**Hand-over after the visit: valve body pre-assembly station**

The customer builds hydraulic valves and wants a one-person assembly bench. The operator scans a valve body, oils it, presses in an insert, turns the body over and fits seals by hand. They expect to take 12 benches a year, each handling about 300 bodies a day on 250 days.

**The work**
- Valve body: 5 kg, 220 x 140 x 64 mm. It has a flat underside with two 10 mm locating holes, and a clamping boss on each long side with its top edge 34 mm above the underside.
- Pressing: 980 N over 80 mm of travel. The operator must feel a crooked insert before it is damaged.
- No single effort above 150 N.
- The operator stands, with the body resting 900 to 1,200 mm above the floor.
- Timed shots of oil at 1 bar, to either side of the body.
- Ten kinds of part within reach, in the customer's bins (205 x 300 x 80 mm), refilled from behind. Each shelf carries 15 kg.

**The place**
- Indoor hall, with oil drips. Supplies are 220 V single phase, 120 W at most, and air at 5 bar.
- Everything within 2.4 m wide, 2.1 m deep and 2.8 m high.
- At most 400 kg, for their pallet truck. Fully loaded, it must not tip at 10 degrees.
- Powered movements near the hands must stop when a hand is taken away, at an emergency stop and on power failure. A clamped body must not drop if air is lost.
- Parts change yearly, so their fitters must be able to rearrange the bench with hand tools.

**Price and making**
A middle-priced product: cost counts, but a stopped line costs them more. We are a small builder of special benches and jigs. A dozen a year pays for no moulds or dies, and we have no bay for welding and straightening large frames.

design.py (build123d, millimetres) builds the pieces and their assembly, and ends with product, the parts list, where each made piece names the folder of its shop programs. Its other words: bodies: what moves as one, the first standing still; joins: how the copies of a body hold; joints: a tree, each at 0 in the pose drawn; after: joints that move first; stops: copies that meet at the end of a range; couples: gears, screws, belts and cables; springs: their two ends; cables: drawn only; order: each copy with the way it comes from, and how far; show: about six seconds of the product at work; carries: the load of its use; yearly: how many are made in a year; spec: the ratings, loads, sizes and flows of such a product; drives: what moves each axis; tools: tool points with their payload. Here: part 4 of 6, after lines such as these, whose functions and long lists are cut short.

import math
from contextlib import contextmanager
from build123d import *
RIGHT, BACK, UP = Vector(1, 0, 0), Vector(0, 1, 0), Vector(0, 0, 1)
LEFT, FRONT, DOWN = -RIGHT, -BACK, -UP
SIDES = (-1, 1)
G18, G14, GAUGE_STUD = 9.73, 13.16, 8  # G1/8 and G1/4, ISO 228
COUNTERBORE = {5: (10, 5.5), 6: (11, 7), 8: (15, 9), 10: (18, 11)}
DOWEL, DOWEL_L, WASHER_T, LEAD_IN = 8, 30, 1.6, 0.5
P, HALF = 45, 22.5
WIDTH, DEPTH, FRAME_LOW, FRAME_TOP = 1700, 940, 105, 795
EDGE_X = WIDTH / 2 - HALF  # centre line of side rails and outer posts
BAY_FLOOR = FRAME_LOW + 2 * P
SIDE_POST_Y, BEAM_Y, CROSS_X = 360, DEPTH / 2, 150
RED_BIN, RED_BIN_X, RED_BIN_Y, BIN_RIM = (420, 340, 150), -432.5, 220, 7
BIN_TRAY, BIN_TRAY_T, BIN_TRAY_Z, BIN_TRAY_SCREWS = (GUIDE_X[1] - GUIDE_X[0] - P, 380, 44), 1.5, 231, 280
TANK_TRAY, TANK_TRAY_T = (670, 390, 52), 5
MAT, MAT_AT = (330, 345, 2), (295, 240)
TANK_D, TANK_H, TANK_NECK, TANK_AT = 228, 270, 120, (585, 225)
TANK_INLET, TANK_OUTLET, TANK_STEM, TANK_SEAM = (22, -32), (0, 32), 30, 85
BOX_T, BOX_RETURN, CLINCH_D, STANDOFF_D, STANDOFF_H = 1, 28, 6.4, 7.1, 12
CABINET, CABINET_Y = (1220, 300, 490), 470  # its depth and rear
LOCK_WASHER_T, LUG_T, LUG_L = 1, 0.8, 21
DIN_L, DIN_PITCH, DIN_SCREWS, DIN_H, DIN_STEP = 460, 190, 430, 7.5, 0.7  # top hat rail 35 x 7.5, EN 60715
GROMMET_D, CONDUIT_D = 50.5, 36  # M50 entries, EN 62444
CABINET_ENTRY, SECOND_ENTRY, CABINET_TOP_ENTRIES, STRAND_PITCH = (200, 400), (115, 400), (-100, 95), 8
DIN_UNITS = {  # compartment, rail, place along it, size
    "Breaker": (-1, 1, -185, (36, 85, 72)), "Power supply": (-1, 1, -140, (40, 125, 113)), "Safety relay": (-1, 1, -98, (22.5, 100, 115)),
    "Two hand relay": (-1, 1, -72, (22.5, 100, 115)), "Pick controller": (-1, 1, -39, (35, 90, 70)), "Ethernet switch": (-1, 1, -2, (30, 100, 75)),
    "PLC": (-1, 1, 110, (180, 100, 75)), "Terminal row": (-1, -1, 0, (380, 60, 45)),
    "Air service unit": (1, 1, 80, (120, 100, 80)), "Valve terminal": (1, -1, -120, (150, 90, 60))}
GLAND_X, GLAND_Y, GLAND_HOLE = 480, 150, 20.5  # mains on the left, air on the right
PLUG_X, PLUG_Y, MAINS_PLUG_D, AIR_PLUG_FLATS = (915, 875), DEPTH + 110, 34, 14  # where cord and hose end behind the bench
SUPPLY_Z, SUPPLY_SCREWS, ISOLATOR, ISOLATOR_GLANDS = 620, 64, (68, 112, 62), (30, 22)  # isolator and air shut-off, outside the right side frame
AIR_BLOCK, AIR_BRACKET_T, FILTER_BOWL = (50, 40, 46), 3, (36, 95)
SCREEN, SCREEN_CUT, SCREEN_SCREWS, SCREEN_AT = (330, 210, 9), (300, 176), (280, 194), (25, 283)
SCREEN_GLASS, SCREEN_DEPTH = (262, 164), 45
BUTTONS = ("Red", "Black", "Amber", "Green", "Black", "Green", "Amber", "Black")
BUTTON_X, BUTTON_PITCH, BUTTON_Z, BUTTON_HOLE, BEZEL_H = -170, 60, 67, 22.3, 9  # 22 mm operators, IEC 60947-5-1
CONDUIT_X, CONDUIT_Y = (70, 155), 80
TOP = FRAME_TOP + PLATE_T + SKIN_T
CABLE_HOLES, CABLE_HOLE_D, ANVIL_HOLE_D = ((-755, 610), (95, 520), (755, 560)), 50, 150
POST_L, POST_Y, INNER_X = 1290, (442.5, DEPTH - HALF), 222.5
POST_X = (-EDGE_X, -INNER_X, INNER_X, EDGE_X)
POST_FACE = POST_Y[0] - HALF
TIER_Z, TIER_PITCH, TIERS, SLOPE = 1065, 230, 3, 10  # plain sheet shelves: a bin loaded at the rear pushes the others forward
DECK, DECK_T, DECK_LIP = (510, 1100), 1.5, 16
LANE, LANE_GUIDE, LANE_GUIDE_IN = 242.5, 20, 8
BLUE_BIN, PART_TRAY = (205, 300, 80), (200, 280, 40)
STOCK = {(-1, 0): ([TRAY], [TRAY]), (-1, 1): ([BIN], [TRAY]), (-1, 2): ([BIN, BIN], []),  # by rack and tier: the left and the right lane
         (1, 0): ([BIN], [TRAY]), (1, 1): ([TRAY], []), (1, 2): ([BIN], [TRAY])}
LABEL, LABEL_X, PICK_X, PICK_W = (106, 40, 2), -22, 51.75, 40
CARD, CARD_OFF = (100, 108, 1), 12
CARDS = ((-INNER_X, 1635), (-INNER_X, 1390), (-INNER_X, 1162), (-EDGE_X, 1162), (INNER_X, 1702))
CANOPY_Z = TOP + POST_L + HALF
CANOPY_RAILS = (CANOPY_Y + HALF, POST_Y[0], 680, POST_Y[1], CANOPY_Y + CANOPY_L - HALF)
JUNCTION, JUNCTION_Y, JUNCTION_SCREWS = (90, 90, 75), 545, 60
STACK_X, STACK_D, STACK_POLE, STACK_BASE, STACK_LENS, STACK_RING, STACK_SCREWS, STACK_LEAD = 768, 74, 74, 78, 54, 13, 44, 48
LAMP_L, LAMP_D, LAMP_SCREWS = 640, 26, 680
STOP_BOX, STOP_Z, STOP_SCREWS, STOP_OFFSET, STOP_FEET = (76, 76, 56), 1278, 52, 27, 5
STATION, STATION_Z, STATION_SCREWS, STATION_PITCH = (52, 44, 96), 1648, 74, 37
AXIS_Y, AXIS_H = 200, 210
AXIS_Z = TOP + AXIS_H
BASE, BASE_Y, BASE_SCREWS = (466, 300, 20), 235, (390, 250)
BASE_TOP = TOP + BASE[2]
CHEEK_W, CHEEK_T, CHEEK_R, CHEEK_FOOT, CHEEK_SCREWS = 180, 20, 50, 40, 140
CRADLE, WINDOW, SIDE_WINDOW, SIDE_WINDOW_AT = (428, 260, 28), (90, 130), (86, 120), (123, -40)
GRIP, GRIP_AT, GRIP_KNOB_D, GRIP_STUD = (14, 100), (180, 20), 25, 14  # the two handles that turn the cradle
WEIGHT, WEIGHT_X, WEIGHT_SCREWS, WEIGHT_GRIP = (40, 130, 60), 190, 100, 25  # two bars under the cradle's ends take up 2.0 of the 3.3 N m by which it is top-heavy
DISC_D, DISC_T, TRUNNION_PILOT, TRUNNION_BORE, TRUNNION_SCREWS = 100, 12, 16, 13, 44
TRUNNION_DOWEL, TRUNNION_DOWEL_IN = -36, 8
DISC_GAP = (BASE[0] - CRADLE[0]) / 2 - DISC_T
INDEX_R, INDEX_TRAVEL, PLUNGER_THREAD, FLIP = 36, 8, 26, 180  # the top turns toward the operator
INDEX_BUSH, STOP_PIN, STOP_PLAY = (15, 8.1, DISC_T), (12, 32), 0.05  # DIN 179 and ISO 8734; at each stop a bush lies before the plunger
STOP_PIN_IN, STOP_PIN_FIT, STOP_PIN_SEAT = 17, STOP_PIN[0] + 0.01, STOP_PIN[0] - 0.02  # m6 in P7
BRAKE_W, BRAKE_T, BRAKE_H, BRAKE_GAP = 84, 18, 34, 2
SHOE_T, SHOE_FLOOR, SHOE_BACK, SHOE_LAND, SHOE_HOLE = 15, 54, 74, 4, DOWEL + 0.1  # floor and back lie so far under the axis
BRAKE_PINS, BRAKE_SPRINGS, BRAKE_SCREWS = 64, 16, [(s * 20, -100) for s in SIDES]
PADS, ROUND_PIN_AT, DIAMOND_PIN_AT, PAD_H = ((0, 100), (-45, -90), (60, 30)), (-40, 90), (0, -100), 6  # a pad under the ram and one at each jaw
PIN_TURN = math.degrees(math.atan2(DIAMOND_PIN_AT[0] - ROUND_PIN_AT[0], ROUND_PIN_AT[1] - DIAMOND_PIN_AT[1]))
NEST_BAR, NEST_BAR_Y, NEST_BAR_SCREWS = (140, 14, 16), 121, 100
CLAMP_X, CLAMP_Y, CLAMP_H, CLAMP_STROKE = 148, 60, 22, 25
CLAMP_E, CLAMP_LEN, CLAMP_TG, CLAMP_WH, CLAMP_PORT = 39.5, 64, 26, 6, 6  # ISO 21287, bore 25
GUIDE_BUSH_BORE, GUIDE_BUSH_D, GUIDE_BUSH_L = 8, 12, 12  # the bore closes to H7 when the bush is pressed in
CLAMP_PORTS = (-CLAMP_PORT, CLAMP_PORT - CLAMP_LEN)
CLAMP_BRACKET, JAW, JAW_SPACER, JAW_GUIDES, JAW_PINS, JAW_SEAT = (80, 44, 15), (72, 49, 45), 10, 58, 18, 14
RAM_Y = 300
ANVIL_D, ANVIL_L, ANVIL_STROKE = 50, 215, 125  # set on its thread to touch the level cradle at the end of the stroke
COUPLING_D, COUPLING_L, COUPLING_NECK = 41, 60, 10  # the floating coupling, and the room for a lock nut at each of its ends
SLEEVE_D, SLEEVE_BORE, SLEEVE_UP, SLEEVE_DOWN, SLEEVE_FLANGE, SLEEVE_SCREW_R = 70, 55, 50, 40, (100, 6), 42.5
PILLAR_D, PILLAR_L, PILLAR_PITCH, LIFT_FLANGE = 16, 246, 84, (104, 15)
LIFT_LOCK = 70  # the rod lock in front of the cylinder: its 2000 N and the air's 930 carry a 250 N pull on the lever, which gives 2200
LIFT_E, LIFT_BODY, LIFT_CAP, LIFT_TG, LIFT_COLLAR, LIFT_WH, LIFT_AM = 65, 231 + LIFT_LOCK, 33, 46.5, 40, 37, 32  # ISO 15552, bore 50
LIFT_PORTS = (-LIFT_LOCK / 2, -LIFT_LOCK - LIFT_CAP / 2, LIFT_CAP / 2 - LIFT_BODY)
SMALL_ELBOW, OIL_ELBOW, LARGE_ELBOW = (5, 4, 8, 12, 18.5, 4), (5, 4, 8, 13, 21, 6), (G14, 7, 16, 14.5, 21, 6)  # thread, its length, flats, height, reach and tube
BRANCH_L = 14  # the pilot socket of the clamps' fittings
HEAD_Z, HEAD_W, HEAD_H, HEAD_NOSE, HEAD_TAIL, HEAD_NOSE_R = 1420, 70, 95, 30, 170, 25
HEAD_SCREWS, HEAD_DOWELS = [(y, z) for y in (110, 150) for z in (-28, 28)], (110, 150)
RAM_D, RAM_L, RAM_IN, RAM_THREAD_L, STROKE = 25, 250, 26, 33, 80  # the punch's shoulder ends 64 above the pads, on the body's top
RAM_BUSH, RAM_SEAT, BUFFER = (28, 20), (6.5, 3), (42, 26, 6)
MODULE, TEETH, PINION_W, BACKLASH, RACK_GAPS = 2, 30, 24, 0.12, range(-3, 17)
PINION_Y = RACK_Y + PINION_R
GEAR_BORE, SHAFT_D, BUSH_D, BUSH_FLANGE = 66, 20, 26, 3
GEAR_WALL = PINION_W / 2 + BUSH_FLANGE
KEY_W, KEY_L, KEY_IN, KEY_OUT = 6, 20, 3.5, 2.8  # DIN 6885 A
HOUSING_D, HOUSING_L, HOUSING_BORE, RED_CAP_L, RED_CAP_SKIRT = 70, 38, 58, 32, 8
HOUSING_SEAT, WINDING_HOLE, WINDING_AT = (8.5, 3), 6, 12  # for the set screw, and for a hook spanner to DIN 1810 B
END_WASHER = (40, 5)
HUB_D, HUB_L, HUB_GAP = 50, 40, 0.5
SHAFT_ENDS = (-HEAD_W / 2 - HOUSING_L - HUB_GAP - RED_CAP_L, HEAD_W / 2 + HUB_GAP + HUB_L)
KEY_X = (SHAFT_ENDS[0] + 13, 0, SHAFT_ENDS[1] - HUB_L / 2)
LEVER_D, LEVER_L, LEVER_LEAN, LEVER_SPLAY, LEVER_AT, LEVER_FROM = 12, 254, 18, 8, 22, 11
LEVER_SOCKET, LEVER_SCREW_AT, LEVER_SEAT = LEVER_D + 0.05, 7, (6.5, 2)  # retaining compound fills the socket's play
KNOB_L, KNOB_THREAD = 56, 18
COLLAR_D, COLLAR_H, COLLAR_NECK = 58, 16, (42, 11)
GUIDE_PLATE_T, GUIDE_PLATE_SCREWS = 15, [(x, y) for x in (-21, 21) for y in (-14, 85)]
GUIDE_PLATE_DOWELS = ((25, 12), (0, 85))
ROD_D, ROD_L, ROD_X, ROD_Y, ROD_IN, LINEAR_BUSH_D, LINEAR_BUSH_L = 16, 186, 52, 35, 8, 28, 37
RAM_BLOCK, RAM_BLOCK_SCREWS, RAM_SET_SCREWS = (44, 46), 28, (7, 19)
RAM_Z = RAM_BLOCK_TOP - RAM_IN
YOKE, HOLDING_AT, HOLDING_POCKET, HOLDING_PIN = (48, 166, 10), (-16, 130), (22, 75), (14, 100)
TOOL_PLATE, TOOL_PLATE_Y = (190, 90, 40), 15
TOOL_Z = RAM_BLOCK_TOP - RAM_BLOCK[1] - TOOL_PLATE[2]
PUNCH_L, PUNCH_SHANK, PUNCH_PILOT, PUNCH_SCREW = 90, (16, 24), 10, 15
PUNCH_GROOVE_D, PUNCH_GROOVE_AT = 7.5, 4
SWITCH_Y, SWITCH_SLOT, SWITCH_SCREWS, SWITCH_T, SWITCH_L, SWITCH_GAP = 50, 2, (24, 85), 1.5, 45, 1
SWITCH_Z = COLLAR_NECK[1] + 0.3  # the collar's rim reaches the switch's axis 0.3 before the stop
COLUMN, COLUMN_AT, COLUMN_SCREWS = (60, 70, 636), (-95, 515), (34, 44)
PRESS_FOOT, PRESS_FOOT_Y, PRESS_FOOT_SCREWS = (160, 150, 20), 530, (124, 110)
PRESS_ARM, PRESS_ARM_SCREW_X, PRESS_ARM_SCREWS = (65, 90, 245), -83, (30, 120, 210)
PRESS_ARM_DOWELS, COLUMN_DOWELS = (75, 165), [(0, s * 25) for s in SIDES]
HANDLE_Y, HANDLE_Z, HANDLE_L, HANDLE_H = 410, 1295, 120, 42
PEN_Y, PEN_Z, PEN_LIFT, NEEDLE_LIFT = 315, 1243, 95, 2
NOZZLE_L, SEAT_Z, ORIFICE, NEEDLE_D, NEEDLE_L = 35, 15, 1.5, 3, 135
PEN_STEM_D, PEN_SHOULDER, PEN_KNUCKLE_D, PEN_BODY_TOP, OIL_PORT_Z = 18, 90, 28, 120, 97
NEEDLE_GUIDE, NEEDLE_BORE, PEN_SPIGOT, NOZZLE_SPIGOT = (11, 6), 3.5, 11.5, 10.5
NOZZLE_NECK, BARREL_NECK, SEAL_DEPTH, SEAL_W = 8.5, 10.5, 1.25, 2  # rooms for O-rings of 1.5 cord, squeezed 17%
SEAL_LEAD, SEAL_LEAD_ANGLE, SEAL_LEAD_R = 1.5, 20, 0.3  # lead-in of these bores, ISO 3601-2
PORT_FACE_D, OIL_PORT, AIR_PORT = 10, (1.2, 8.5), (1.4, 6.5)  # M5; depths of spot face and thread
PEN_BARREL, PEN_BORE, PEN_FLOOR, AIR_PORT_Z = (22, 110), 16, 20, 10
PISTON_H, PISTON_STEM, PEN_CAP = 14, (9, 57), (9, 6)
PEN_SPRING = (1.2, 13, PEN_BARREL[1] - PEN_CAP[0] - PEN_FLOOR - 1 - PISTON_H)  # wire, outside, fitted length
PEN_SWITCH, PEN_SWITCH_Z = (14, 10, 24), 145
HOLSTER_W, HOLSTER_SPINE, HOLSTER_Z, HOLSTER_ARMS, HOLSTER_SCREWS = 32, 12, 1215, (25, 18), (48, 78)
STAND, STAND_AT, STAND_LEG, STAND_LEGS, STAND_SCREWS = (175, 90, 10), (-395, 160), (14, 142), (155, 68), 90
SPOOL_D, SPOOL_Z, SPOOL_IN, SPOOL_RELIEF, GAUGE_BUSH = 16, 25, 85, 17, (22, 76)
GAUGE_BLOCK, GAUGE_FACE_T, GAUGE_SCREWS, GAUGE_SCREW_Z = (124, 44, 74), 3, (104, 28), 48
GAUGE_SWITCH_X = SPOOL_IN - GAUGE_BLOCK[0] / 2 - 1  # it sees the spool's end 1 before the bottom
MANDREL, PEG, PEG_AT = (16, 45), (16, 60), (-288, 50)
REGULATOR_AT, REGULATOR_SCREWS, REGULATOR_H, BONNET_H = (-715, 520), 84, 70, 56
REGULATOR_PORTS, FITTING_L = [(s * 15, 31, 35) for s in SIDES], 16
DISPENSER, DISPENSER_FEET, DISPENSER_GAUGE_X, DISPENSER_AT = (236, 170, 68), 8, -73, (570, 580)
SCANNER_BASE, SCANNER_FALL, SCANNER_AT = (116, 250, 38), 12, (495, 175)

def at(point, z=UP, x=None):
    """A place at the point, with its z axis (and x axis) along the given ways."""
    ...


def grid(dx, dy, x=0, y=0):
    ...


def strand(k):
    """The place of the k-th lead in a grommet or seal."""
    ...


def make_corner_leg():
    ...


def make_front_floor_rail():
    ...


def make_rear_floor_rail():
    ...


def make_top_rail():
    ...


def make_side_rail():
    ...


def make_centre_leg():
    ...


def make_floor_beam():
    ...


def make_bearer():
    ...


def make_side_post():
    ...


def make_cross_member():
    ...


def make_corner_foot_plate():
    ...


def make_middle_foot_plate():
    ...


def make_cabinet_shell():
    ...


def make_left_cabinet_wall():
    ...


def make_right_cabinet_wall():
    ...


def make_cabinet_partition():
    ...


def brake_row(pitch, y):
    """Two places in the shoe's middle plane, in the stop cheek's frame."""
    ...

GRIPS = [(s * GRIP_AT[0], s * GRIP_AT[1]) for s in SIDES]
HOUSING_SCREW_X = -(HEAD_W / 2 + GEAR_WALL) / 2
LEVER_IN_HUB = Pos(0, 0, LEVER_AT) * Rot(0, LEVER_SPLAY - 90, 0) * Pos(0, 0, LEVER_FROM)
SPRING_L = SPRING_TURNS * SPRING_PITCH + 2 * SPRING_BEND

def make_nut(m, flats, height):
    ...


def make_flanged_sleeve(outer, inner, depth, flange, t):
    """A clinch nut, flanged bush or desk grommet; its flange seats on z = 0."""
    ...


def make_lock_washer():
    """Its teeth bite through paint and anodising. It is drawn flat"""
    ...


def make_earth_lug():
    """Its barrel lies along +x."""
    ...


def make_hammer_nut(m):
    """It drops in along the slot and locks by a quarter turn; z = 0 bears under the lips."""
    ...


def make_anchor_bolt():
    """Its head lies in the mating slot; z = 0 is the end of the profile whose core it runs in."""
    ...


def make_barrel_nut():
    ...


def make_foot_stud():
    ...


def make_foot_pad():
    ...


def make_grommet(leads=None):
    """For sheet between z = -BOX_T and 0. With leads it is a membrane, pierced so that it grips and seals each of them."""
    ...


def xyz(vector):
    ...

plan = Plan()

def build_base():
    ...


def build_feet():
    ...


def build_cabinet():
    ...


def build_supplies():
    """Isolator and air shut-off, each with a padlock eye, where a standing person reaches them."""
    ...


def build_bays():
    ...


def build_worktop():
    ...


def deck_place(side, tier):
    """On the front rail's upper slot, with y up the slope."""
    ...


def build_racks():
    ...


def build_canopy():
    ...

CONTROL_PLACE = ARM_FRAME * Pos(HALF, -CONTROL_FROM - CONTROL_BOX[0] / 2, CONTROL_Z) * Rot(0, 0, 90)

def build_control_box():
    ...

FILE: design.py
ANVIL_Z = AXIS_Z - CRADLE[2] / 2 - ANVIL_L
LIFT_Z = TOP - PILLAR_L - LIFT_FLANGE[1]


def build_lift():
    """Above the origin: the anvil on its cylinder, and the pillars that they hang on."""
    switches = [("Lift switch", at((LIFT_E / 2 - 1.5, 0, z), RIGHT, BACK)) for z in (-LIFT_LOCK - LIFT_CAP - 15, LIFT_CAP + 15 - LIFT_BODY)]
    with plan.inside(Pos(0, 0, LIFT_Z)):
        plan.unit([("Lift cylinder",), ("Lift rod", Pos(0, 0, ANVIL_STROKE), "anvil"), *switches])
        plan.put("Large elbow", [at((0, LIFT_E / 2, z), BACK, RIGHT) for z in LIFT_PORTS], BACK, 9)
        plan.put("Lift flange", way=UP, travel=LIFT_WH + LIFT_AM + ANVIL_STROKE)
        plan.screws("Cap", 8, 20, grid(LIFT_TG, LIFT_TG), UP, LIFT_FLANGE[1] - COUNTERBORE[8][1])
        plan.put("Lift pillar", [Pos(x, y, LIFT_FLANGE[1]) for x, y in grid(PILLAR_PITCH, PILLAR_PITCH)], UP)
        plan.screws("Cap", 8, 30, grid(PILLAR_PITCH, PILLAR_PITCH), DOWN)
    socket = ANVIL_Z - COUPLING_NECK - COUPLING_L
    plan.put("Thin nut M16", at((0, 0, socket), DOWN), UP, 32, "anvil")
    plan.put("Floating coupling", Pos(0, 0, socket), UP, 25, "anvil")
    plan.put("Thin nut M16", at((0, 0, ANVIL_Z), DOWN), UP, 32, "anvil")
    plan.put("Anvil", Pos(0, 0, ANVIL_Z), UP, 25, "anvil")


def build_clamp(body):
    """The cylinder's front face is z = 0."""
    t, guides, back = CLAMP_BRACKET[2], [(s * JAW_GUIDES / 2, 0) for s in SIDES], CLAMP_WH + JAW_SPACER
    bracket = plan.put("Clamp bracket")
    plan.put("Guide bush", [Pos(x, y, t - GUIDE_BUSH_L) for x, y in guides], UP, 15, press=bracket)
    switches = [("Clamp switch", at((s * CLAMP_E / 2, 0, s * 10 - CLAMP_LEN / 2), RIGHT * s, BACK)) for s in SIDES]
    plan.unit([("Clamp cylinder",), ("Clamp rod", Location(), body), *switches], DOWN, 10)
    plan.screws("Cap", 5, 16, grid(CLAMP_TG, CLAMP_TG), UP, t - COUNTERBORE[5][1])
    for kind, z in zip(("Pilot tee", "Check valve"), CLAMP_PORTS):
        plan.put(kind, at((0, CLAMP_E / 2, z), BACK, RIGHT), BACK, 6)
    with plan.inside(Pos(0, 0, back), body):
        plan.put("Jaw spacer", Pos(0, 0, -JAW_SPACER), UP, 12)
        with plan.group("Jaw", UP, 45):
            jaw = plan.put("Jaw")
            plan.put("Jaw guide", [at((x, y, JAW_PINS), DOWN) for x, y in guides], DOWN, JAW_PINS + 1, press=jaw)
        plan.put("Washer M6", Pos(0, 0, JAW_SEAT), UP, JAW[2] - JAW_SEAT)
        plan.screws("Cap", 6, 35, [(0, 0)], UP, JAW_SEAT + WASHER_T)


def build_cradle():
    length, _, t = CRADLE
    cradle = plan.put("Cradle")
    for kind, places, turn in (("Rest pad", PADS, 0), ("Round pin", [ROUND_PIN_AT], 0), ("Relieved pin", [DIAMOND_PIN_AT], PIN_TURN)):
        plan.put(kind, [Pos(x, y, t / 2) * Rot(0, 0, turn) for x, y in places], UP, 15, press=cradle)
    plan.put("Cradle handle", [Pos(x, y, t / 2) for x, y in GRIPS], UP)
    plan.screws("Cap", 8, 30, GRIPS, DOWN, t / 2 - COUNTERBORE[8][1])
    plan.put("Cradle weight", [Pos(s * WEIGHT_X, 0, -t / 2) for s in SIDES], DOWN)
    plan.screws("Cap", 8, 40, grid(2 * WEIGHT_X, WEIGHT_SCREWS), DOWN, t / 2 + WEIGHT_GRIP, sunk=WEIGHT[2] - WEIGHT_GRIP)
    plan.put("Handle knob", [Pos(x, y, t / 2 + GRIP[1]) for x, y in GRIPS], UP, GRIP_STUD + 1)
    plan.put("Nest bar", [Pos(0, s * NEST_BAR_Y, t / 2) for s in SIDES], UP)
    plan.screws("Cap", 5, 20, grid(NEST_BAR_SCREWS, 2 * NEST_BAR_Y), UP, t / 2 + NEST_BAR[2] - COUNTERBORE[5][1])
    for side, kind, body in zip(SIDES, ("Stop trunnion", "Index trunnion"), ("left jaw", "right jaw")):
        with plan.inside(at((side * length / 2, 0, 0), RIGHT * side, BACK * side)):
            plan.put("Dowel 8x30", Pos(TRUNNION_DOWEL, 0, TRUNNION_DOWEL_IN - DOWEL_L), UP, DOWEL_L, press=cradle)
            disc = plan.put(kind, way=UP, travel=TRUNNION_DOWEL_IN + 1)
            if kind == "Index trunnion":
                plan.screws("Cap", 5, 10, [(INDEX_R, 0)], UP, DISC_T)
                plan.put("Index bush", [Pos(0, s * INDEX_R) for s in SIDES], UP, DISC_T + 1, press=disc)
            plan.screws("Cap", 6, 16, [(s * TRUNNION_SCREWS / 2, 0) for s in SIDES], UP, DISC_T - COUNTERBORE[6][1])
        with plan.group("Clamp", UP), plan.inside(at((side * CLAMP_X, side * CLAMP_Y, t / 2 + CLAMP_H), LEFT * side, FRONT * side)):
            build_clamp(body)
        plan.screws("Cap", 6, 30, [(side * (CLAMP_X - CLAMP_BRACKET[2] / 2), side * CLAMP_Y + s * JAW_GUIDES / 2) for s in SIDES], DOWN, t / 2 - COUNTERBORE[6][1])


def cheek_place(side):
    return at((side * BASE[0] / 2, AXIS_Y, AXIS_Z), RIGHT * side, BACK * side)


def build_brake():
    """It is pushed up against the stop trunnion until its screws find the cheek."""
    with plan.inside(cheek_place(-1)):
        with plan.group("Brake", [FRONT * 60, DOWN * 30]):  # in below the cradle's weight
            holder = plan.put("Brake block")
            plan.put("Dowel 8x30", [at(p, BACK) for p in brake_row(BRAKE_PINS, -SHOE_BACK - BRAKE_GAP - DOWEL_L / 2)], BACK, 16, press=holder)
            plan.put("Brake spring", [at(p, FRONT) for p in brake_row(BRAKE_SPRINGS, -SHOE_BACK)], BACK, 20)
            plan.put("Brake shoe", way=BACK, travel=16)
        plan.screws("Cap", 6, 20, BRAKE_SCREWS, DOWN, BRAKE_T - COUNTERBORE[6][1])


def build_cheek(kind, side):
    foot = BASE[2] / 2 - AXIS_H
    with plan.inside(cheek_place(side)):
        plan.put("Dowel 8x30", Pos(0, foot, -DOWEL_L / 2), UP, 16, press="Fixture base-1")
        with plan.group(kind, UP, CHEEK_T + 15):
            cheek_name = plan.put(kind)
            plan.unit([("Outer ring",), ("Inner ring", Location(), "cradle")], DOWN, 13, press=cheek_name)
            if side < 0:
                plan.put("Stop pin", Pos(0, -INDEX_R, STOP_PIN_IN - STOP_PIN[1]), DOWN, STOP_PIN_IN + 1, press=cheek_name)
            else:
                plunger = Pos(0, -INDEX_R, CHEEK_T)
                plan.unit([("Plunger body", plunger), ("Index pin", plunger, "index pin")], UP, PLUNGER_THREAD + INDEX_TRAVEL)
                plan.put("Proximity switch", Pos(INDEX_R, 0, 5 + SWITCH_GAP - DISC_GAP), UP, CHEEK_T + DISC_GAP)
                plan.put("Thin nut M8", Pos(INDEX_R, 0, CHEEK_T), UP, 26)
        plan.screws("Cap", 8, 25, [(s * CHEEK_SCREWS / 2, foot) for s in SIDES], UP, CHEEK_T - COUNTERBORE[8][1])


def build_fixture():
    sunk = BASE_TOP - COUNTERBORE[8][1]
    with plan.group("Fixture", UP, TOP - LIFT_Z + LIFT_BODY):
        plan.put("Fixture base", Pos(0, AXIS_Y, TOP))
        with plan.inside(Pos(0, RAM_Y, 0)):
            with plan.group("Sleeve", UP, SLEEVE_DOWN + 1), plan.inside(Pos(0, 0, BASE_TOP)):
                sleeve = plan.put("Anvil sleeve")
                plan.put("Anvil bush", Pos(0, 0, -SLEEVE_DOWN), DOWN, 43, press=sleeve)  # both are pressed flush
                plan.put("Anvil bush", at((0, 0, SLEEVE_UP), DOWN), UP, 43, press=sleeve)
            plan.screws("Cap", 5, 16, [RIGHT.rotate(Axis.Z, turn) * SLEEVE_SCREW_R for turn in range(0, 360, 90)], UP, BASE_TOP + SLEEVE_FLANGE[1])
            with plan.group("Lift", DOWN, ANVIL_L):
                build_lift()
            plan.screws("Cap", 8, 25, grid(PILLAR_PITCH, PILLAR_PITCH), UP, sunk)
        build_cheek("Stop cheek", -1)
        with plan.group("Cradle", RIGHT, 35), plan.inside(Pos(0, AXIS_Y, AXIS_Z), "cradle"):
            build_cradle()
        build_brake()
        build_cheek("Index cheek", 1)
    with plan.reached(UP * 10, FRONT * POST_FACE):
        plan.screws("Cap", 8, 25, grid(*BASE_SCREWS, 0, BASE_Y), UP, sunk)


HEAD = Pos(0, RAM_Y, HEAD_Z)
KEY_WAY = DOWN.rotate(Axis.X, -LEVER_LEAN)  # the keys lie opposite the lever
SHAFT = at((0, PINION_Y, 0), RIGHT, KEY_WAY)


def build_pinion_drive(head):
    """In the shaft's frame: z along it to the right, x toward its keys."""
    def key(z):
        plan.put("Key", at((SHAFT_D / 2 - KEY_IN, 0, z), RIGHT, UP), RIGHT, 5, "lever")

    def set_screw(z):
        plan.put("Set screw M6x10", at((SHAFT_D / 2 - KEY_IN + KEY_W + 10, 0, z), RIGHT), RIGHT, 24, "lever")

    housing, cap = at((0, 0, -HEAD_W / 2), DOWN, LEFT), -HEAD_W / 2 - HOUSING_L - HUB_GAP
    plan.put("Shaft bush", at((0, 0, GEAR_WALL), DOWN), DOWN, HEAD_W, press=head)
    with plan.group("Pinion", DOWN, SHAFT_ENDS[1] + HEAD_W / 2):
        plan.put("Pinion shaft", body="lever")
        key(KEY_X[1])
        plan.put("Pinion", way=UP, travel=SHAFT_ENDS[1] + PINION_W, body="lever")
    with plan.group("Spring housing", DOWN, GEAR_WALL - SHAFT_ENDS[0]):
        plan.put("Shaft bush", Pos(0, 0, -GEAR_WALL), UP, 20, press=plan.put("Spring housing", housing * Rot(0, 0, -LEVER_LEAN)))
    plan.put("Spring arbor", housing, DOWN, HOUSING_L + HUB_GAP + RED_CAP_L + 1)
    plan.put("Return spring", housing, DOWN, SPRING_L + 25)
    key(KEY_X[0])
    plan.put("Spring cap", at((0, 0, cap), DOWN, RIGHT), DOWN, RED_CAP_L, "lever")
    set_screw(cap - RED_CAP_SKIRT - 7)
    plan.put("End washer", at((0, 0, SHAFT_ENDS[0]), DOWN), DOWN, 10, "lever")
    plan.put("Countersunk screw M6x20", at((0, 0, SHAFT_ENDS[0] - END_WASHER[1]), DOWN), DOWN, 21, "lever")
    key(KEY_X[2])
    with plan.inside(Pos(0, 0, HEAD_W / 2 + HUB_GAP), "lever"):
        plan.put("Lever hub", way=UP, travel=HUB_L)
        set_screw(HUB_L / 2)
        with plan.inside(LEVER_IN_HUB):
            plan.put("Lever", way=UP, travel=17)
            plan.put("Lever knob", Pos(0, 0, LEVER_L - KNOB_THREAD), UP, KNOB_THREAD + 1)
            plan.screws("Set", 6, 10, [(0, 0, LEVER_SCREW_AT)], RIGHT, LEVER_D / 2 - LEVER_SEAT[1] + 10, sunk=2)


def build_head():
    top, plate, rods = HEAD_H / 2, -HEAD_H / 2 - GUIDE_PLATE_T, [(s * ROD_X, ROD_Y) for s in SIDES]
    head = plan.put("Press head")
    for way in (UP, DOWN):
        plan.put("Ram bush", at(way * top, -way), way, 21, press=head)
    plan.put("Ram", Pos(0, 0, RAM_Z - HEAD_Z), UP, RAM_L, "ram")
    with plan.inside(SHAFT):
        build_pinion_drive(head)
    plan.screws("Set", 8, 12, [(HOUSING_SCREW_X, PINION_Y)], UP, GEAR_BORE / 2 - 0.02 - HOUSING_SEAT[1] + 12, sunk=6)
    plan.put("Stop collar", Pos(0, 0, top + STROKE), UP, RAM_THREAD_L, "ram")
    plan.put("Thin nut M20", Pos(0, 0, top + STROKE + COLLAR_H), UP, 15, "ram")
    with plan.group("Switch", UP), plan.inside(Pos(0, 0, top)):
        plan.put("Switch bracket")
        plan.put("Proximity switch", at((0, COLLAR_D / 2 + SWITCH_GAP, SWITCH_Z), BACK), BACK, 25)
        for y, way in ((SWITCH_Y, FRONT), (SWITCH_Y + SWITCH_T, BACK)):
            plan.put("Thin nut M8", at((0, y, SWITCH_Z), way), way, 26)
    plan.screws("Cap", 5, 10, [(s * SWITCH_SCREWS[0] / 2, SWITCH_SCREWS[1]) for s in SIDES], UP, top + SWITCH_T)
    plan.put("Holding spring", Pos(*HOLDING_AT, top - HOLDING_POCKET[1]), UP, HOLDING_POCKET[1] + 1)
    with plan.inside(Pos(0, 0, RAM_Z + RAM_L - HEAD_Z), "ram"):
        with plan.group("Yoke", UP, HOLDING_PIN[1] + 1):
            plan.put("Spring yoke", Pos(HOLDING_AT[0] / 2, HOLDING_AT[1] / 2, 0))
            plan.put("Spring guide", Pos(*HOLDING_AT, -HOLDING_PIN[1]), DOWN)
            plan.screws("Cap", 8, 25, [HOLDING_AT], UP, YOKE[2])
        plan.screws("Cap", 8, 25, [(0, 0)], UP, YOKE[2])
    plan.put("Dowel 8x30", [Pos(x, y, plate) for x, y in GUIDE_PLATE_DOWELS], DOWN, 16, press=head)
    with plan.group("Guide", DOWN, 50):
        plan.put("Guide plate", Pos(0, 0, -top))
        plan.put("Guide rod", [Pos(x, y, plate + ROD_IN) for x, y in rods], DOWN, 10)
        plan.screws("Countersunk", 8, 20, rods, UP, -top)
    plan.screws("Cap", 6, 20, GUIDE_PLATE_SCREWS, DOWN, -plate - COUNTERBORE[6][1])
    with plan.inside(Pos(0, 0, TOOL_Z - HEAD_Z), "ram"):
        with plan.group("Tool", DOWN, ROD_L - RAM_BLOCK[1]):
            tool = plan.put("Tool plate")
            plan.put("Linear bush", [Pos(x, y) for x, y in rods], DOWN, 40, glue=tool)
            plan.put("Dowel 8x30", Pos(0, 0, PUNCH_SHANK[1] + 3), UP, 14, press=tool)
            holder = plan.put("Ram block", Pos(0, 0, TOOL_PLATE[2]), UP)
            plan.put("Buffer", Pos(0, 0, TOOL_PLATE[2] + RAM_BLOCK[1]), UP, 5, glue=holder)
            plan.screws("Cap", 6, 45, grid(RAM_BLOCK_SCREWS, RAM_BLOCK_SCREWS), DOWN, -COUNTERBORE[6][1])
            plan.put("Punch", way=DOWN, travel=PUNCH_SHANK[1] + 1)
            plan.put("O-ring 7.5x1.5", Pos(0, 0, PUNCH_GROOVE_AT + SEAL_W / 2 - PUNCH_L), DOWN, 8)
            plan.put("Set screw M6x16", at((0, -PUNCH_SHANK[0] / 2 + 0.01 - 16, PUNCH_SCREW), FRONT), FRONT, 24)
        plan.screws("Set", 6, 12, [(0, 0, TOOL_PLATE[2] + RAM_BLOCK[1] - z) for z in RAM_SET_SCREWS], FRONT, RAM_D / 2 - 0.02 - RAM_SEAT[1] + 12)


def build_press():
    x, y = COLUMN_AT
    with plan.group("Column", UP):
        foot = plan.put("Press foot", Pos(x, PRESS_FOOT_Y, TOP))
        plan.put("Dowel 8x30", [Pos(x + dx, y + dy, TOP + PRESS_FOOT[2] - DOWEL_L / 2) for dx, dy in COLUMN_DOWELS], UP, 16, press=foot)
        column = plan.put("Column", Pos(x, y, TOP + PRESS_FOOT[2]), UP)
        plan.screws("Cap", 10, 35, grid(*COLUMN_SCREWS, x, y), DOWN, -TOP - COUNTERBORE[10][1])
        plan.put("Dowel 8x30", [at((PRESS_ARM_SCREW_X, y - (COLUMN[1] + DOWEL_L) / 2, HEAD_Z + HEAD_H / 2 - z), BACK) for z in PRESS_ARM_DOWELS], FRONT, 16, press=column)
        arm = plan.put("Press arm", HEAD, FRONT)
        plan.screws("Cap", 10, 80, [(PRESS_ARM_SCREW_X, y, HEAD_Z + HEAD_H / 2 - z) for z in PRESS_ARM_SCREWS], BACK, COLUMN[1] / 2 - COUNTERBORE[10][1])
        handle = Vector(-HEAD_W / 2 - PRESS_ARM[0], HANDLE_Y, HANDLE_Z)
        plan.put("Bow handle", at(handle, LEFT, UP), LEFT)
        plan.screws("Cap", 6, 20, [handle + UP * s * HANDLE_L / 2 for s in SIDES], LEFT, 8)
    plan.screws("Cap", 10, 35, grid(*PRESS_FOOT_SCREWS, x, PRESS_FOOT_Y), UP, TOP + PRESS_FOOT[2])
    with plan.inside(HEAD):
        plan.put("Dowel 8x30", [at((-HEAD_W / 2 - DOWEL_L / 2, y, 0), RIGHT) for y in HEAD_DOWELS], RIGHT, 16, press=arm)
        with plan.group("Head", RIGHT, 16):
            build_head()
        plan.screws("Cap", 10, 80, [(0, y, z) for y, z in HEAD_SCREWS], RIGHT, HEAD_W / 2 - COUNTERBORE[10][1])


PEN = Pos(INNER_X, PEN_Y, PEN_Z)
PISTON_Z = PEN_BODY_TOP + PEN_FLOOR + 1


def build_pen():
    top = PEN_BODY_TOP + PEN_BARREL[1]
    with plan.on_slot("Cap", 5, 20, [(INNER_X, POST_FACE, HOLSTER_Z + z) for z in HOLSTER_SCREWS], FRONT, UP, HOLSTER_SPINE):
        plan.put("Holster", Pos(INNER_X, POST_FACE, HOLSTER_Z), FRONT)
    with plan.group("Pen", UP, PEN_LIFT), plan.inside(PEN, "pen"):
        plan.put("Fluid body")
        with plan.group("Nozzle", DOWN, NOZZLE_SPIGOT + 1):
            plan.put("Nozzle")
            plan.put("O-ring 8.5x1.5", Pos(0, 0, NOZZLE_L + SEAL_LEAD + SEAL_W / 2), UP, 10)
        plan.put("Needle guide", Pos(0, 0, PEN_BODY_TOP - PEN_SPIGOT - NEEDLE_GUIDE[1]), UP, PEN_SPIGOT + NEEDLE_GUIDE[1] + 1)
        with plan.group("Barrel", UP, PEN_SPIGOT + 1), plan.inside(Pos(0, 0, PEN_BODY_TOP)):
            plan.put("Pen barrel")
            plan.put("O-ring 10.5x1.5", Pos(0, 0, -SEAL_LEAD - SEAL_W / 2), DOWN, PEN_SPIGOT + 1)
            plan.put("O-ring 3x1.5", Pos(0, 0, SEAL_W / 2 - PEN_SPIGOT), DOWN, 3)
        with plan.group("Needle", UP, top - SEAT_Z), plan.inside(body="needle"):
            piston = plan.put("Pen piston", Pos(0, 0, PISTON_Z))
            plan.put("Needle", Pos(0, 0, SEAT_Z), DOWN, 10, press=piston)
            plan.put("O-ring 12x2", Pos(0, 0, PISTON_Z + PISTON_H / 2), DOWN, 10)
        plan.put("Pen spring", Pos(0, 0, PISTON_Z + PISTON_H), UP, PEN_SPRING[2] + 10)
        plan.put("Pen cap", Pos(0, 0, top), UP, 10)
        plan.screws("Set", 6, 30, [(0, 0)], UP, PISTON_Z + PISTON_H + PISTON_STEM[1] + NEEDLE_LIFT + 30)
        plan.put("Thin nut M6", Pos(0, 0, top + PEN_CAP[1]), UP, 10)
        for kind, way, r, z in (("Oil elbow", RIGHT, PEN_KNUCKLE_D / 2 - OIL_PORT[0], OIL_PORT_Z), ("Small elbow", LEFT, PEN_BARREL[0] / 2 - AIR_PORT[0], PEN_BODY_TOP + AIR_PORT_Z)):
            plan.put(kind, at(way * r + UP * z, way, UP), way, 6)
        plan.put("Pen switch", Pos(0, 0, PEN_SWITCH_Z), UP, PEN_BARREL[1], clamp="Pen barrel-1")


def build_gauge_stand():
    t, (width, depth, height) = STAND[2], GAUGE_BLOCK
    top, legs, pair = 2 * t + STAND_LEG[1], grid(*STAND_LEGS), [(s * STAND_SCREWS / 2, 0) for s in SIDES]
    with plan.inside(Pos(*STAND_AT, TOP)):
        with plan.group("Stand", UP):
            plan.put("Stand base")
            plan.put("Stand leg", [Pos(x, y, t) for x, y in legs], UP)
            plan.screws("Countersunk", 6, 20, legs, DOWN)
        plan.screws("Cap", 6, 20, pair, UP, t)
        with plan.group("Gauge", UP), plan.inside(Pos(0, 0, top)):
            plan.put("Stand top", Pos(0, 0, -t))
            gauge = plan.put("Gauge block", way=UP)
            plan.put("Gauge bush", at((-width / 2, 0, SPOOL_Z), RIGHT), LEFT, GAUGE_BUSH[1] + 1, glue=gauge)
            plan.screws("Cap", 6, 16, pair, DOWN, t)
            plan.put("Proximity switch", at((GAUGE_SWITCH_X, 0, SPOOL_Z - SPOOL_D / 2 - SWITCH_GAP), DOWN), DOWN, 27)
            plan.put("Thin nut M8", at((GAUGE_SWITCH_X, 0, -t), DOWN), DOWN, 26)
        plan.screws("Countersunk", 6, 20, legs, UP, top)
        plan.put("Gauge face", at((0, -depth / 2, top + height / 2), FRONT, RIGHT), FRONT)
        plan.screws("Cap", 5, 10, [(x, -depth / 2, z) for x, z in grid(*GAUGE_SCREWS, 0, top + GAUGE_SCREW_Z)], FRONT, GAUGE_FACE_T)
        plan.put("Seal mandrel", Pos(0, 0, top + height), UP, 14)
    plan.put("Parking peg", Pos(*PEG_AT, TOP), UP, 14)


def build_controls():
    with plan.inside(at((EDGE_X - STOP_OFFSET, POST_FACE, STOP_Z), FRONT, RIGHT)):
        with plan.on_slot("Button", 5, 16, [(STOP_OFFSET, s * STOP_SCREWS / 2) for s in SIDES], UP, BACK, STOP_FEET + 3):
            plan.unit([("Stop box",), ("Stop mushroom", Pos(0, 0, STOP_FEET + STOP_BOX[2]))], UP)
    with plan.inside(at((HALF - INNER_X, POST_Y[0], STATION_Z), RIGHT, DOWN)):
        with plan.reached(UP * STATION[0], FRONT * POST_FACE), plan.on_slot("Button", 5, 12, [(s * STATION_SCREWS / 2, 0) for s in SIDES], UP, RIGHT, 3):
            caps = [(kind, at((s * STATION_PITCH / 2, -STATION[1] / 2, STATION[0] - 16), FRONT)) for s, kind in zip(SIDES, ("Start button", "Reset button"))]
            plan.unit([("Button station",), *caps], UP)
    for x, z in CARDS:
        with plan.inside(at((x, POST_FACE, z + CARD[1] / 2), FRONT, RIGHT)):
            clip = plan.put("Card clip", way=UP, glue=f"Front post-{POST_X.index(x) + 1}")
            plan.put("Job card", Pos(0, -CARD[1] / 2, CARD_OFF), FRONT, 12, clamp=clip)
    with plan.inside(Pos(*REGULATOR_AT, TOP)):
        with plan.group("Regulator", UP):
            plan.unit([("Regulator body",), ("Regulator bonnet", Pos(0, 0, REGULATOR_H)), ("Regulator handle", Pos(0, 0, REGULATOR_H + BONNET_H))])
            plan.put("Regulator gauge", at((0, -31, REGULATOR_H / 2), FRONT), FRONT, GAUGE_STUD + 1)
            plan.put("Straight fitting", [at(point, BACK) for point in REGULATOR_PORTS], BACK, 8)
        plan.screws("Cap", 6, 16, [(s * REGULATOR_SCREWS / 2, 0) for s in SIDES], UP, 4)

def set_out():
    skin, tray, floor = "Worktop skin-1", "Tank tray floor-1", BAY_FLOOR + P + TANK_TRAY_T
    with plan.inside(Pos(*DISPENSER_AT, TOP)):
        front = at((0, -DISPENSER[1] / 2, DISPENSER_FEET + DISPENSER[2] / 2), FRONT, RIGHT)
        plan.unit([("Dispenser",), ("Dispenser front", front), ("Dispenser gauge", front * Pos(DISPENSER_GAUGE_X, 0, 2)), ("Dispenser display", front * Pos(76, 12, 2))], UP, rests=skin)
        plan.joins += [["Dispenser front-1", "Dispenser-1", "glue"], ["Dispenser display-1", "Dispenser front-1", "glue"]]
    with plan.inside(Pos(*SCANNER_AT, TOP)):
        lying = Pos(0, 0, SCANNER_BASE[2] - SCANNER_FALL / 2) * Rot(math.degrees(math.atan(SCANNER_FALL / SCANNER_BASE[1])), 0, 0)
        plan.unit([("Scanner base",), ("Scanner", lying), ("Scanner armour", lying)], UP, rests=skin)
    plan.put("Mains plug", at((PLUG_X[0], PLUG_Y, MAINS_PLUG_D / 2), BACK), UP)
    plan.put("Air plug", at((PLUG_X[1], PLUG_Y, AIR_PLUG_FLATS / 2), BACK, RIGHT), UP)
    plan.put("Reject bin", Pos(RED_BIN_X, RED_BIN_Y, BIN_TRAY_Z + BIN_TRAY_T), FRONT, RED_BIN_Y + RED_BIN[1] / 2, rests="Bin tray-1")
    plan.put("Drip mat", Pos(*MAT_AT, floor), [UP * TANK_TRAY[2], FRONT * TANK_TRAY[1]], rests=tray)
    with plan.inside(Pos(*TANK_AT, floor)):
        regulator = Pos(*TANK_INLET, TANK_H + TANK_STEM)
        plan.unit([("Tank",), ("Tank regulator", regulator), ("Tank gauge", regulator * at((0, -20, 21), FRONT))], [UP * TANK_TRAY[2], FRONT * TANK_TRAY[1]], rests=tray)
    for (side, tier), lanes in STOCK.items():
        deck = f"Shelf deck-{(side > 0) * TIERS + tier + 1}"
        with plan.inside(deck_place(side, tier) * Pos(0, DECK_T - HALF, DECK_T)):
            for lane, kinds in zip(SIDES, lanes):
                for k, kind in enumerate(kinds):
                    length, rim = (BLUE_BIN[1], BIN_RIM) if kind == "Parts bin" else (PART_TRAY[1], 0)
                    plan.put(kind, Pos(lane * LANE / 2, (k + 0.5) * length - rim), BACK, DECK[1] - k * length, rests=deck)


for build in (build_base, build_feet, build_cabinet, build_supplies, build_bays, build_worktop, build_fixture, build_press, build_racks, build_canopy,
              build_control_box, build_pen, build_gauge_stand, build_controls, set_out):
    build()


# ---------------------------------------------------------------- leads and tubes; the ties that hold them to the slots are not drawn

def lead(d, finish, points, body="frame", carried=0, bend=5):
    """A cable along straight runs, with bends of so many diameters; its first points may be carried by a moving body."""
    points = [Vector(p) for p in points]
    runs = [b - a for a, b in zip(points, points[1:])]
    room = [run.length * (0.49 if 0 < k < len(runs) - 1 else 0.8) for k, run in enumerate(runs)]
    bodies = [body] * carried + ["frame"] * len(points)
    through = [(bodies[0], points[0], runs[0])]
    for k, (on, corner, a, b) in enumerate(zip(bodies[1:], points[1:], runs, runs[1:])):
        cut = min(bend * d * math.tan(math.radians(a.get_angle(b)) / 2) + 1, *room[k:k + 2])
        through += [(on, corner - a.normalized() * cut, a), (on, corner + b.normalized() * cut, b)]
    through.append((bodies[len(runs)], points[-1], runs[-1]))
    return {"d": d, "finish": finish, "through": [[on, xyz(p), xyz(way.normalized())] for on, p, way in through]}


def terminal(kind, x, side=1):
    """On a cabinet unit's upper or lower step."""
    _, height, depth = DIN_UNITS[kind][3]
    return plan.point_on(f"{kind}-1", -x, side * (height / 2 - 8), DIN_STEP * depth)


def behind(point, y=CABINET_Y + 170):
    return Vector(point.X, y, point.Z)


ENTRY_Y, UNDER_Z = CABINET_Y + CABINET_ENTRY[0], FRAME_TOP - 2 * P + 26


def into_cabinet(start, entry, k, end):
    """From under the worktop through a grommet in the cabinet's top to a terminal."""
    x, y = CABINET_TOP_ENTRIES[entry] + strand(k).X, ENTRY_Y + strand(k).Y
    z = UNDER_Z - strand(k).Y
    return [(start.X, start.Y, z), (x, y, z), (x, y, BAY_FLOOR + CABINET[2] - 70), behind(end, y), end]


def down_hole(hole, k):
    return Vector(*CABLE_HOLES[hole], TOP + 45) + strand(k)


def signal(points, hole, k, d=4, end=None, **more):
    """A field lead: through a hole in the worktop to its place in the terminal row, or to the given end."""
    top = down_hole(hole, k)
    return lead(d, "black rubber", [*points, top, *into_cabinet(top, 0, k, end or terminal("Terminal row", 180 - 14 * k))], **more)


def air(points, k, end, d=4, **moving):
    top = down_hole(1, k)
    return lead(d, "black plastic", [*points, top, *into_cabinet(top, 1, k, end)], **moving)


def from_cradle(side, start, k):
    """From a clamp through the window and the hollow trunnion, then in a wide loop down to the worktop and on to the rear of the fixture.
    The four leads are torsion-rated, tied only at the window and on the worktop, 450 apart, and laid straight at half travel: they twist 200 degrees a metre each way."""
    _, y, z = BACK.rotate(Axis.X, 90 * k) * 3.1
    out, window, rear = side * (BASE[0] / 2 + CHEEK_T + 40 + k), side * (SIDE_WINDOW_AT[0] - 25 + 8 * k), POST_FACE - 10 - 5 * k
    over = [start, (start.X, AXIS_Y - side * 10, start.Z), (window, AXIS_Y - side * 45, AXIS_Z + 35), (window, AXIS_Y + y, AXIS_Z + z)]
    down = [(out, AXIS_Y + y, AXIS_Z + z), (out, AXIS_Y + 105 + 4 * k, AXIS_Z - 35), (out - side * 12, AXIS_Y + 105 + 4 * k, TOP + 6)]
    return [*over, *down, (out - side * 12, rear, TOP + 6), (CABLE_HOLES[1][0] + side * 12, rear, TOP + 6)]


def cabinet_leads():
    def wire(d, finish, a, b):
        return lead(d, finish, [a, behind(a), behind(b), b])

    def across(k, a, b, *beyond, d=5, finish="grey plastic"):
        way = Vector(-BOX_RETURN, ENTRY_Y + strand(k).X, BAY_FLOOR + CABINET_ENTRY[1] + strand(k).Y)
        return lead(d, finish, [a, behind(a, way.Y), way + LEFT * 40, way + RIGHT * 40, behind(b, way.Y), b, *beyond])

    def mains():
        """From the plug along the floor and up to the isolator; from there under the floor beam and through the left gland to the supply terminals, and on to the breaker."""
        plug, beam = plan.place_of("Mains plug-1").position, BAY_FLOOR - P - 8
        load, line = [plan.point_on("Isolator-1", s * ISOLATOR_GLANDS[0] / 2, -ISOLATOR[1] / 2, ISOLATOR[2] / 2) for s in SIDES]
        under = [(load.X, load.Y, low), (700, BEAM_Y, low), (600, BEAM_Y, beam), (-300, BEAM_Y, beam), (*glands[0], low)]
        return [lead(10, "black rubber", [plug, (plug.X, line.Y + 150, plug.Z), (line.X, line.Y, plug.Z), line]),
                lead(10, "black rubber", [load, *under, (*glands[0], row[0].Z), row[0]]), wire(7, "grey plastic", terminal("Terminal row", -183), terminal("Breaker", 0, -1))]

    def shop_air():
        """From the plug up to the shut-off valve, and from the filter through the right gland to the dump valve."""
        plug, end, (width, _, depth) = plan.place_of("Air plug-1").position, terminal("Air service unit", 50, -1), AIR_BLOCK
        inlet, outlet = plan.point_on("Shutoff valve-1", width / 2, 0, depth / 2), plan.point_on("Filter regulator-1", -width / 2, 0, depth / 2)
        return [lead(8, "blue plastic", [plug, (plug.X, inlet.Y + 55, plug.Z), inlet + BACK * 55, inlet]),
                lead(8, "blue plastic", [outlet, outlet + FRONT * 55, (outlet.X, outlet.Y - 55, low), (*glands[1], low), inside[1], behind(end), end])]

    def earthing():
        """From the cord's earth terminal to frame, shell, backplates, covers and top plate."""
        frame, shell, left, left_cover, right, right_cover, plate = [[plan.point_on(f"Earth lug-{k}", LUG_L + out, 0, 2.5) for out in (0, 25)] for k in range(1, 8)]
        runs = [[*left, behind(left[1]), behind(row[1]), row[1]], [*shell, behind(row[2], shell[1].Y), row[2]],
                [*frame, *into_cabinet(frame[1], 0, 17, row[3])], [*plate, *into_cabinet(plate[1], 0, 18, row[4])], [*left_cover, behind(left_cover[1]) + UP * 120, behind(row[5]), row[5]]]
        return [*[lead(3, "green plastic", run) for run in runs],
                *[across(k, terminal("Terminal row", x, -1), *lug[::-1], d=3, finish="green plastic") for k, x, lug in ((6, 180, right), (1, 165, right_cover))]]

    glands, low = [(s * GLAND_X, CABINET_Y + GLAND_Y) for s in SIDES], FRAME_LOW - 30
    inside = [Vector(*gland, BAY_FLOOR + 80) for gland in glands]
    row = [terminal("Terminal row", 15 * k - 180, -1) for k in range(6)]
    return [*mains(), *earthing(), *shop_air(),
            wire(7, "grey plastic", terminal("Breaker", 0), terminal("Power supply", 0)),
            wire(5, "blue plastic", terminal("Power supply", 0, -1), terminal("Terminal row", -163)),
            *[wire(5, "blue plastic", terminal(unit, 0, -1), terminal("Terminal row", 15 * k - 150)) for k, unit in enumerate(("Safety relay", "Two hand relay", "Pick controller", "Ethernet switch"))],
            wire(9, "grey plastic", terminal("PLC", 0, -1), terminal("Terminal row", -90)),
            wire(5, "green plastic", terminal("Ethernet switch", 10), terminal("PLC", -60)), wire(5, "green plastic", terminal("Ethernet switch", -10), terminal("Pick controller", -10)),
            wire(8, "blue plastic", terminal("Air service unit", -50, -1), terminal("Valve terminal", 60, -1)),
            across(5, terminal("Safety relay", 0), terminal("Air service unit", -50)), across(9, terminal("Two hand relay", 0), terminal("Valve terminal", -40, -1)),
            across(10, terminal("PLC", 60), terminal("Valve terminal", -60, -1))]


def conduits():
    first, second = [(CONTROL_PLACE * Pos(x, CONDUIT_Y, 0)).position for x in CONDUIT_X]
    entry, other = [Vector(-CABINET[0] / 2, CABINET_Y + y, BAY_FLOOR + z) for y, z in (CABINET_ENTRY, SECOND_ENTRY)]
    hole = Vector(*CABLE_HOLES[0], TOP)
    under = Vector(hole.X, other.Y, other.Z)
    outer = lead(CONDUIT_D, "black rubber", [first + UP * 10, first + DOWN * 260, (-895, 470, TOP), (-895, 600, entry.Z), entry + LEFT * 120, entry + RIGHT * 20], bend=4)
    inner = lead(CONDUIT_D, "black rubber", [second + UP * 10, second + DOWN * 240, (-905, 520, 1000), hole + (hole - under) * 0.6, under, other + RIGHT * 20], bend=3)

    def drawn_in(conduit, d, finish, before, after):
        """A lead with the points before and after its run in the conduit."""
        run = conduit["through"]
        start, end = lead(d, finish, [*before, run[0][1]]), lead(d, finish, [run[-1][1], *after])
        return {**start, "through": start["through"][:-1] + run + end["through"][1:]}

    def in_box(*point):
        return (CONTROL_PLACE * Pos(*point)).position

    screen = [in_box(SCREEN_AT[0], SCREEN_DEPTH, SCREEN_AT[1]), in_box(SCREEN_AT[0], CONDUIT_Y + 10, SCREEN_AT[1]), first + UP * 90]
    network, power = [[entry + RIGHT * 90, behind(end, ENTRY_Y), end] for end in (terminal("Ethernet switch", 0), terminal("Terminal row", -75))]
    row = [other + RIGHT * 90, behind(terminal("Terminal row", -60), ENTRY_Y), terminal("Terminal row", -60)]
    leads = [outer, inner, drawn_in(outer, 6, "green plastic", screen, network), drawn_in(outer, 5, "blue plastic", screen, power)]
    for k in range(len(BUTTONS)):
        x = BUTTON_X + k * BUTTON_PITCH
        leads.append(drawn_in(inner, 3, "blue plastic", [plan.point_on(f"Contact block-{k + 1}", 0, 0, -50), in_box(x, CONDUIT_Y, BUTTON_Z), second + UP * 70], row))
    return leads


def fixture_leads():
    leads, k = [], 0
    for side, number in zip(SIDES, (1, 2)):
        fittings = (f"Pilot tee-{number}", f"Check valve-{number}")
        leads.append(lead(4, "black plastic", [plan.point_on(name, 0, -s * BRANCH_L, SMALL_ELBOW[3]) for name, s in zip(fittings, SIDES)], "cradle", 2))
        for port, name in enumerate(fittings):
            start = plan.point_on(name, SMALL_ELBOW[4], 0, SMALL_ELBOW[3])
            leads.append(air(from_cradle(side, start, port), 12 + k, terminal("Valve terminal", -60 + 15 * k), body="cradle", carried=4, bend=3))
            k += 1
        far, near = [plan.point_on(f"Clamp switch-{2 * number - n}", 0, -10 * (1 - n), 0) for n in (1, 0)]
        out = far + BACK * side * 14
        leads.append(signal([near, *from_cradle(side, near + Vector(-12 * side, -5 * side, 13), 2)], 1, number - 1, 3, body="cradle", carried=5, bend=3))
        leads.append(signal([far, out, *from_cradle(side, out + UP * 24, 3)], 1, 4 + 3 * number, 3, body="cradle", carried=6, bend=3))
    for k, place in enumerate((3, 0, 1)):
        start = plan.point_on(f"Large elbow-{k + 1}", LARGE_ELBOW[4], 0, LARGE_ELBOW[3])
        out = start + RIGHT * (40 + 8 * k)
        leads.append(lead(6, "black plastic", [start, out, *into_cabinet(out, 1, place, terminal("Valve terminal", 15 + 15 * k))]))
    for k in (0, 1):
        start = plan.point_on(f"Lift switch-{k + 1}", 0, 0, 0)
        out = start + Vector(45 + 8 * k, 25, 0)
        leads.append(lead(3, "black rubber", [start, out, *into_cabinet(out, 0, 14 + k, terminal("Terminal row", -16 - 14 * k))]))
    cheek, head, stand = [plan.point_on(f"Proximity switch-{k}", 0, 0, SWITCH_L) for k in (1, 2, 3)]
    rear, column, side = POST_FACE - 32, COLUMN_AT[0] + COLUMN[0] / 2 + 40, BASE[0] / 2 + CHEEK_T + 12
    return leads + [signal([cheek, cheek + RIGHT * 16, (side, cheek.Y, cheek.Z - 80), (side, AXIS_Y + 60, TOP + 12), (side, rear, TOP + 12), (115, rear, TOP + 12)], 1, 2, 3),
                    signal([head, head + BACK * 30, (10, 500, head.Z + 10), (column, 505, HEAD_Z - 150), (column, 505, TOP + 60)], 1, 3, 3),
                    signal([stand, stand + DOWN * 30, stand + Vector(40, 70, -110), (stand.X + 40, rear, TOP + 12), (70, rear, TOP + 12)], 1, 4, 3)]


def rack_leads():
    leads, back = [], POST_Y[0] + HALF + 4
    for side, hole, k in ((-1, 1, 5), (1, 2, 8)):
        x, first = (-INNER_X, EDGE_X)[side > 0], (side > 0) * 2 * TIERS
        post, onward = x - 12, None
        for tier in range(TIERS):  # the pick sensors hang on one bus, from tier to tier
            near, far = [plan.point_on(f"Pick sensor-{first + 2 * tier + n}", 0, -5, PICK_W / 2) for n in (2, 1)]
            under = near.Z - HALF - 8
            chain = [far, far + RIGHT * 12, (far.X + 12, far.Y + 4, under), (near.X + 12, near.Y + 4, under), near + RIGHT * 12, near]
            trunk = [near, near + RIGHT * 20, (near.X + 20, near.Y + 4, under), (near.X + 20, back, under), (post, back + 4, under)]
            leads.append(lead(3, "black rubber", chain, bend=3))
            if onward:
                leads.append(lead(3, "black rubber", trunk + onward[::-1], bend=3))
            else:
                foot = Vector(post, back + 4, TOP + 70)
                leads.append(signal([*trunk, foot, foot + Vector(0, 25, -15), *([(0, 445, TOP + 50)] if side < 0 else [])], hole, k, 3, terminal("Pick controller", 6 + 5 * side), bend=3))
            onward = trunk
    station, stop = plan.point_on("Button station-1", 0, STATION[1] / 2, 30), plan.point_on("Stop box-1", -10, -STOP_BOX[1] / 2, 30)
    lamp, light = plan.point_on("Task lamp-1", LAMP_L / 2 + 4, 0, 22), plan.point_on("Stack light-1", 0, 13, 16)
    box_top, box_foot = [plan.point_on("Junction box-1", 0, s * JUNCTION[1] / 2, 35) for s in (1, -1)]
    roof = CANOPY_Z - HALF - 6
    return leads + [signal([station, station + BACK * 25, (8 - INNER_X, back + 4, station.Z - 80), (8 - INNER_X, back + 4, TOP + 60), (-120, 438, TOP + 50), (40, 438, TOP + 50)], 1, 6, 5),
                    signal([stop, stop + DOWN * 45, (EDGE_X - HALF - 5, POST_Y[0] + 35, stop.Z - 70), (EDGE_X - HALF - 5, POST_Y[0] + 35, TOP + 70)], 2, 9, 6),
                    lead(5, "black rubber", [lamp, lamp + RIGHT * 50, (lamp.X + 90, POST_FACE - 4, roof), (box_top.X - 45, POST_FACE - 4, roof), (box_top.X - 45, box_top.Y - 12, roof), box_top + Vector(0, -12, 50), box_top + FRONT * 12]),
                    lead(5, "black rubber", [light, light + BACK * (STACK_LEAD - 13), (light.X, CANOPY_RAILS[0] + STACK_LEAD, roof - 6), (light.X, box_top.Y + 12, roof - 6), box_top + Vector(0, 12, 50), box_top + BACK * 12]),
                    signal([box_foot, box_foot + DOWN * 50, (EDGE_X, back + 6, box_foot.Z - 120), (EDGE_X, back + 6, TOP + 80)], 2, 11, 7)]


def dosing_leads():
    oil, pilot = [plan.point_on(name, size[4], 0, size[3]) for name, size in (("Oil elbow-1", OIL_ELBOW), ("Small elbow-1", SMALL_ELBOW))]
    trigger = plan.point_on("Pen switch-1", 0, (PEN_BARREL[0] + PEN_SWITCH[1]) / 2, PEN_SWITCH[2])
    outlet, inlet = plan.point_on("Tank-1", *TANK_OUTLET, TANK_H + 45), plan.point_on("Tank regulator-1", 20, 0, 20)
    rear = [plan.point_on("Dispenser-1", x, DISPENSER[1] / 2, 35) for x in (-80, -40, 80, -100)]
    cradle, hole, apex = plan.point_on("Scanner base-1", 0, SCANNER_BASE[1] / 2, 15), down_hole(1, 11), PEN_Z + 385
    entry, service = Vector(CABINET[0] / 2, ENTRY_Y, BAY_FLOOR + CABINET_ENTRY[1]), terminal("Air service unit", 40)
    ports = [plan.point_on(f"Straight fitting-{k}", 0, 0, FITTING_L) for k in (1, 2)]
    return [lead(6, "black rubber", [oil, (oil.X, oil.Y, apex), (oil.X - 112, 400, apex), (oil.X - 112, 470, TOP + 120), hole, (hole.X, hole.Y, UNDER_Z - 20), (outlet.X, outlet.Y + 90, UNDER_Z - 20), outlet + UP * 80, outlet], "pen", 1, 10),
            lead(4, "black rubber", [pilot, (pilot.X, pilot.Y, apex - 12), (oil.X - 104, 400, apex - 12), (oil.X - 104, 470, TOP + 130), (rear[0].X - 120, rear[0].Y + 40, TOP + 40), rear[0] + BACK * 40, rear[0]], "pen", 1, 10),
            lead(3, "black rubber", [trigger, (trigger.X, trigger.Y, apex - 6), (oil.X - 108, 406, apex - 6), (oil.X - 108, 476, TOP + 130), (rear[3].X - 100, rear[3].Y + 30, TOP + 40), rear[3] + BACK * 30, rear[3]], "pen", 1, 10),
            lead(6, "black plastic", [rear[1], rear[1] + BACK * 60, (rear[2].X + 90, rear[2].Y + 60, TOP + 40), down_hole(2, 0), *into_cabinet(down_hole(2, 0), 1, 2, terminal("Valve terminal", 60))]),
            signal([rear[2], rear[2] + BACK * 35, (rear[2].X + 70, rear[2].Y + 35, TOP + 40)], 2, 12, 6),
            signal([cradle, cradle + BACK * 60, (720, 440, TOP + 6)], 2, 13, 5, terminal("PLC", 20)),
            lead(6, "black plastic", [inlet, inlet + RIGHT * 70, (inlet.X + 70, entry.Y, entry.Z), entry + LEFT * 60, behind(service, entry.Y), service]),
            *[air([port, port + BACK * (84 + 8 * k), (20, port.Y + 84 + 8 * k, TOP + 6)], 8 + k, end, 6)
              for k, (port, end) in enumerate(zip(ports, (terminal("Air service unit", -10), terminal("Valve terminal", 0, -1))))]]


if __name__ == "__main__":
    assembly = Compound(children=[
        *plan.copies("Floor beam", make_floor_beam()),  # Floor beam
        *plan.copies("Barrel nut", make_barrel_nut()),  # Barrel nut
        *plan.copies("Anchor bolt", make_anchor_bolt()),  # Anchor bolt
        *plan.copies("Bearer", make_bearer()),  # Bearer
        *plan.copies("Front floor rail", make_front_floor_rail()),  # Front floor rail
        *plan.copies("Centre leg", make_centre_leg()),  # Centre leg
        *plan.copies("Rear floor rail", make_rear_floor_rail()),  # Rear floor rail
        *plan.copies("Top rail", make_top_rail()),  # Top rail
        *plan.copies("Cross member", make_cross_member()),  # Cross member
        *plan.copies("Side post", make_side_post()),  # Side post
        *plan.copies("Side rail", make_side_rail()),  # Side rail
        *plan.copies("Corner leg", make_corner_leg()),  # Corner leg
        *plan.copies("Hammer nut M8", make_hammer_nut(8)),  # Hammer nut M8
        *plan.copies("Corner foot plate", make_corner_foot_plate()),  # Corner foot plate
        *plan.copies("Foot stud", make_foot_stud()),  # Foot stud
        *plan.copies("Foot pad", make_foot_pad()),  # Foot pad
        *plan.copies("Nut M12", make_nut(12, 18, 10.8)),  # Nut M12
        *plan.copies("Middle foot plate", make_middle_foot_plate()),  # Middle foot plate
        *plan.copies("Hammer nut M5", make_hammer_nut(5)),  # Hammer nut M5
        *plan.copies("Lock washer M5", make_lock_washer()),  # Lock washer M5
        *plan.copies("Earth lug", make_earth_lug()),  # Earth lug
        *plan.copies("Cabinet shell", make_cabinet_shell()),  # Cabinet shell
        *plan.copies("Clinch nut M5", make_flanged_sleeve(CLINCH_D, 5, 0.9, 8.7, 2)),  # Clinch nut M5
        *plan.copies("Cabinet partition", make_cabinet_partition()),  # Cabinet partition
        *plan.copies("Left cabinet wall", make_left_cabinet_wall()),  # Left cabinet wall
        *plan.copies("Right cabinet wall", make_right_cabinet_wall()),  # Right cabinet wall
        *plan.copies("Grommet", make_grommet()),  # Grommet
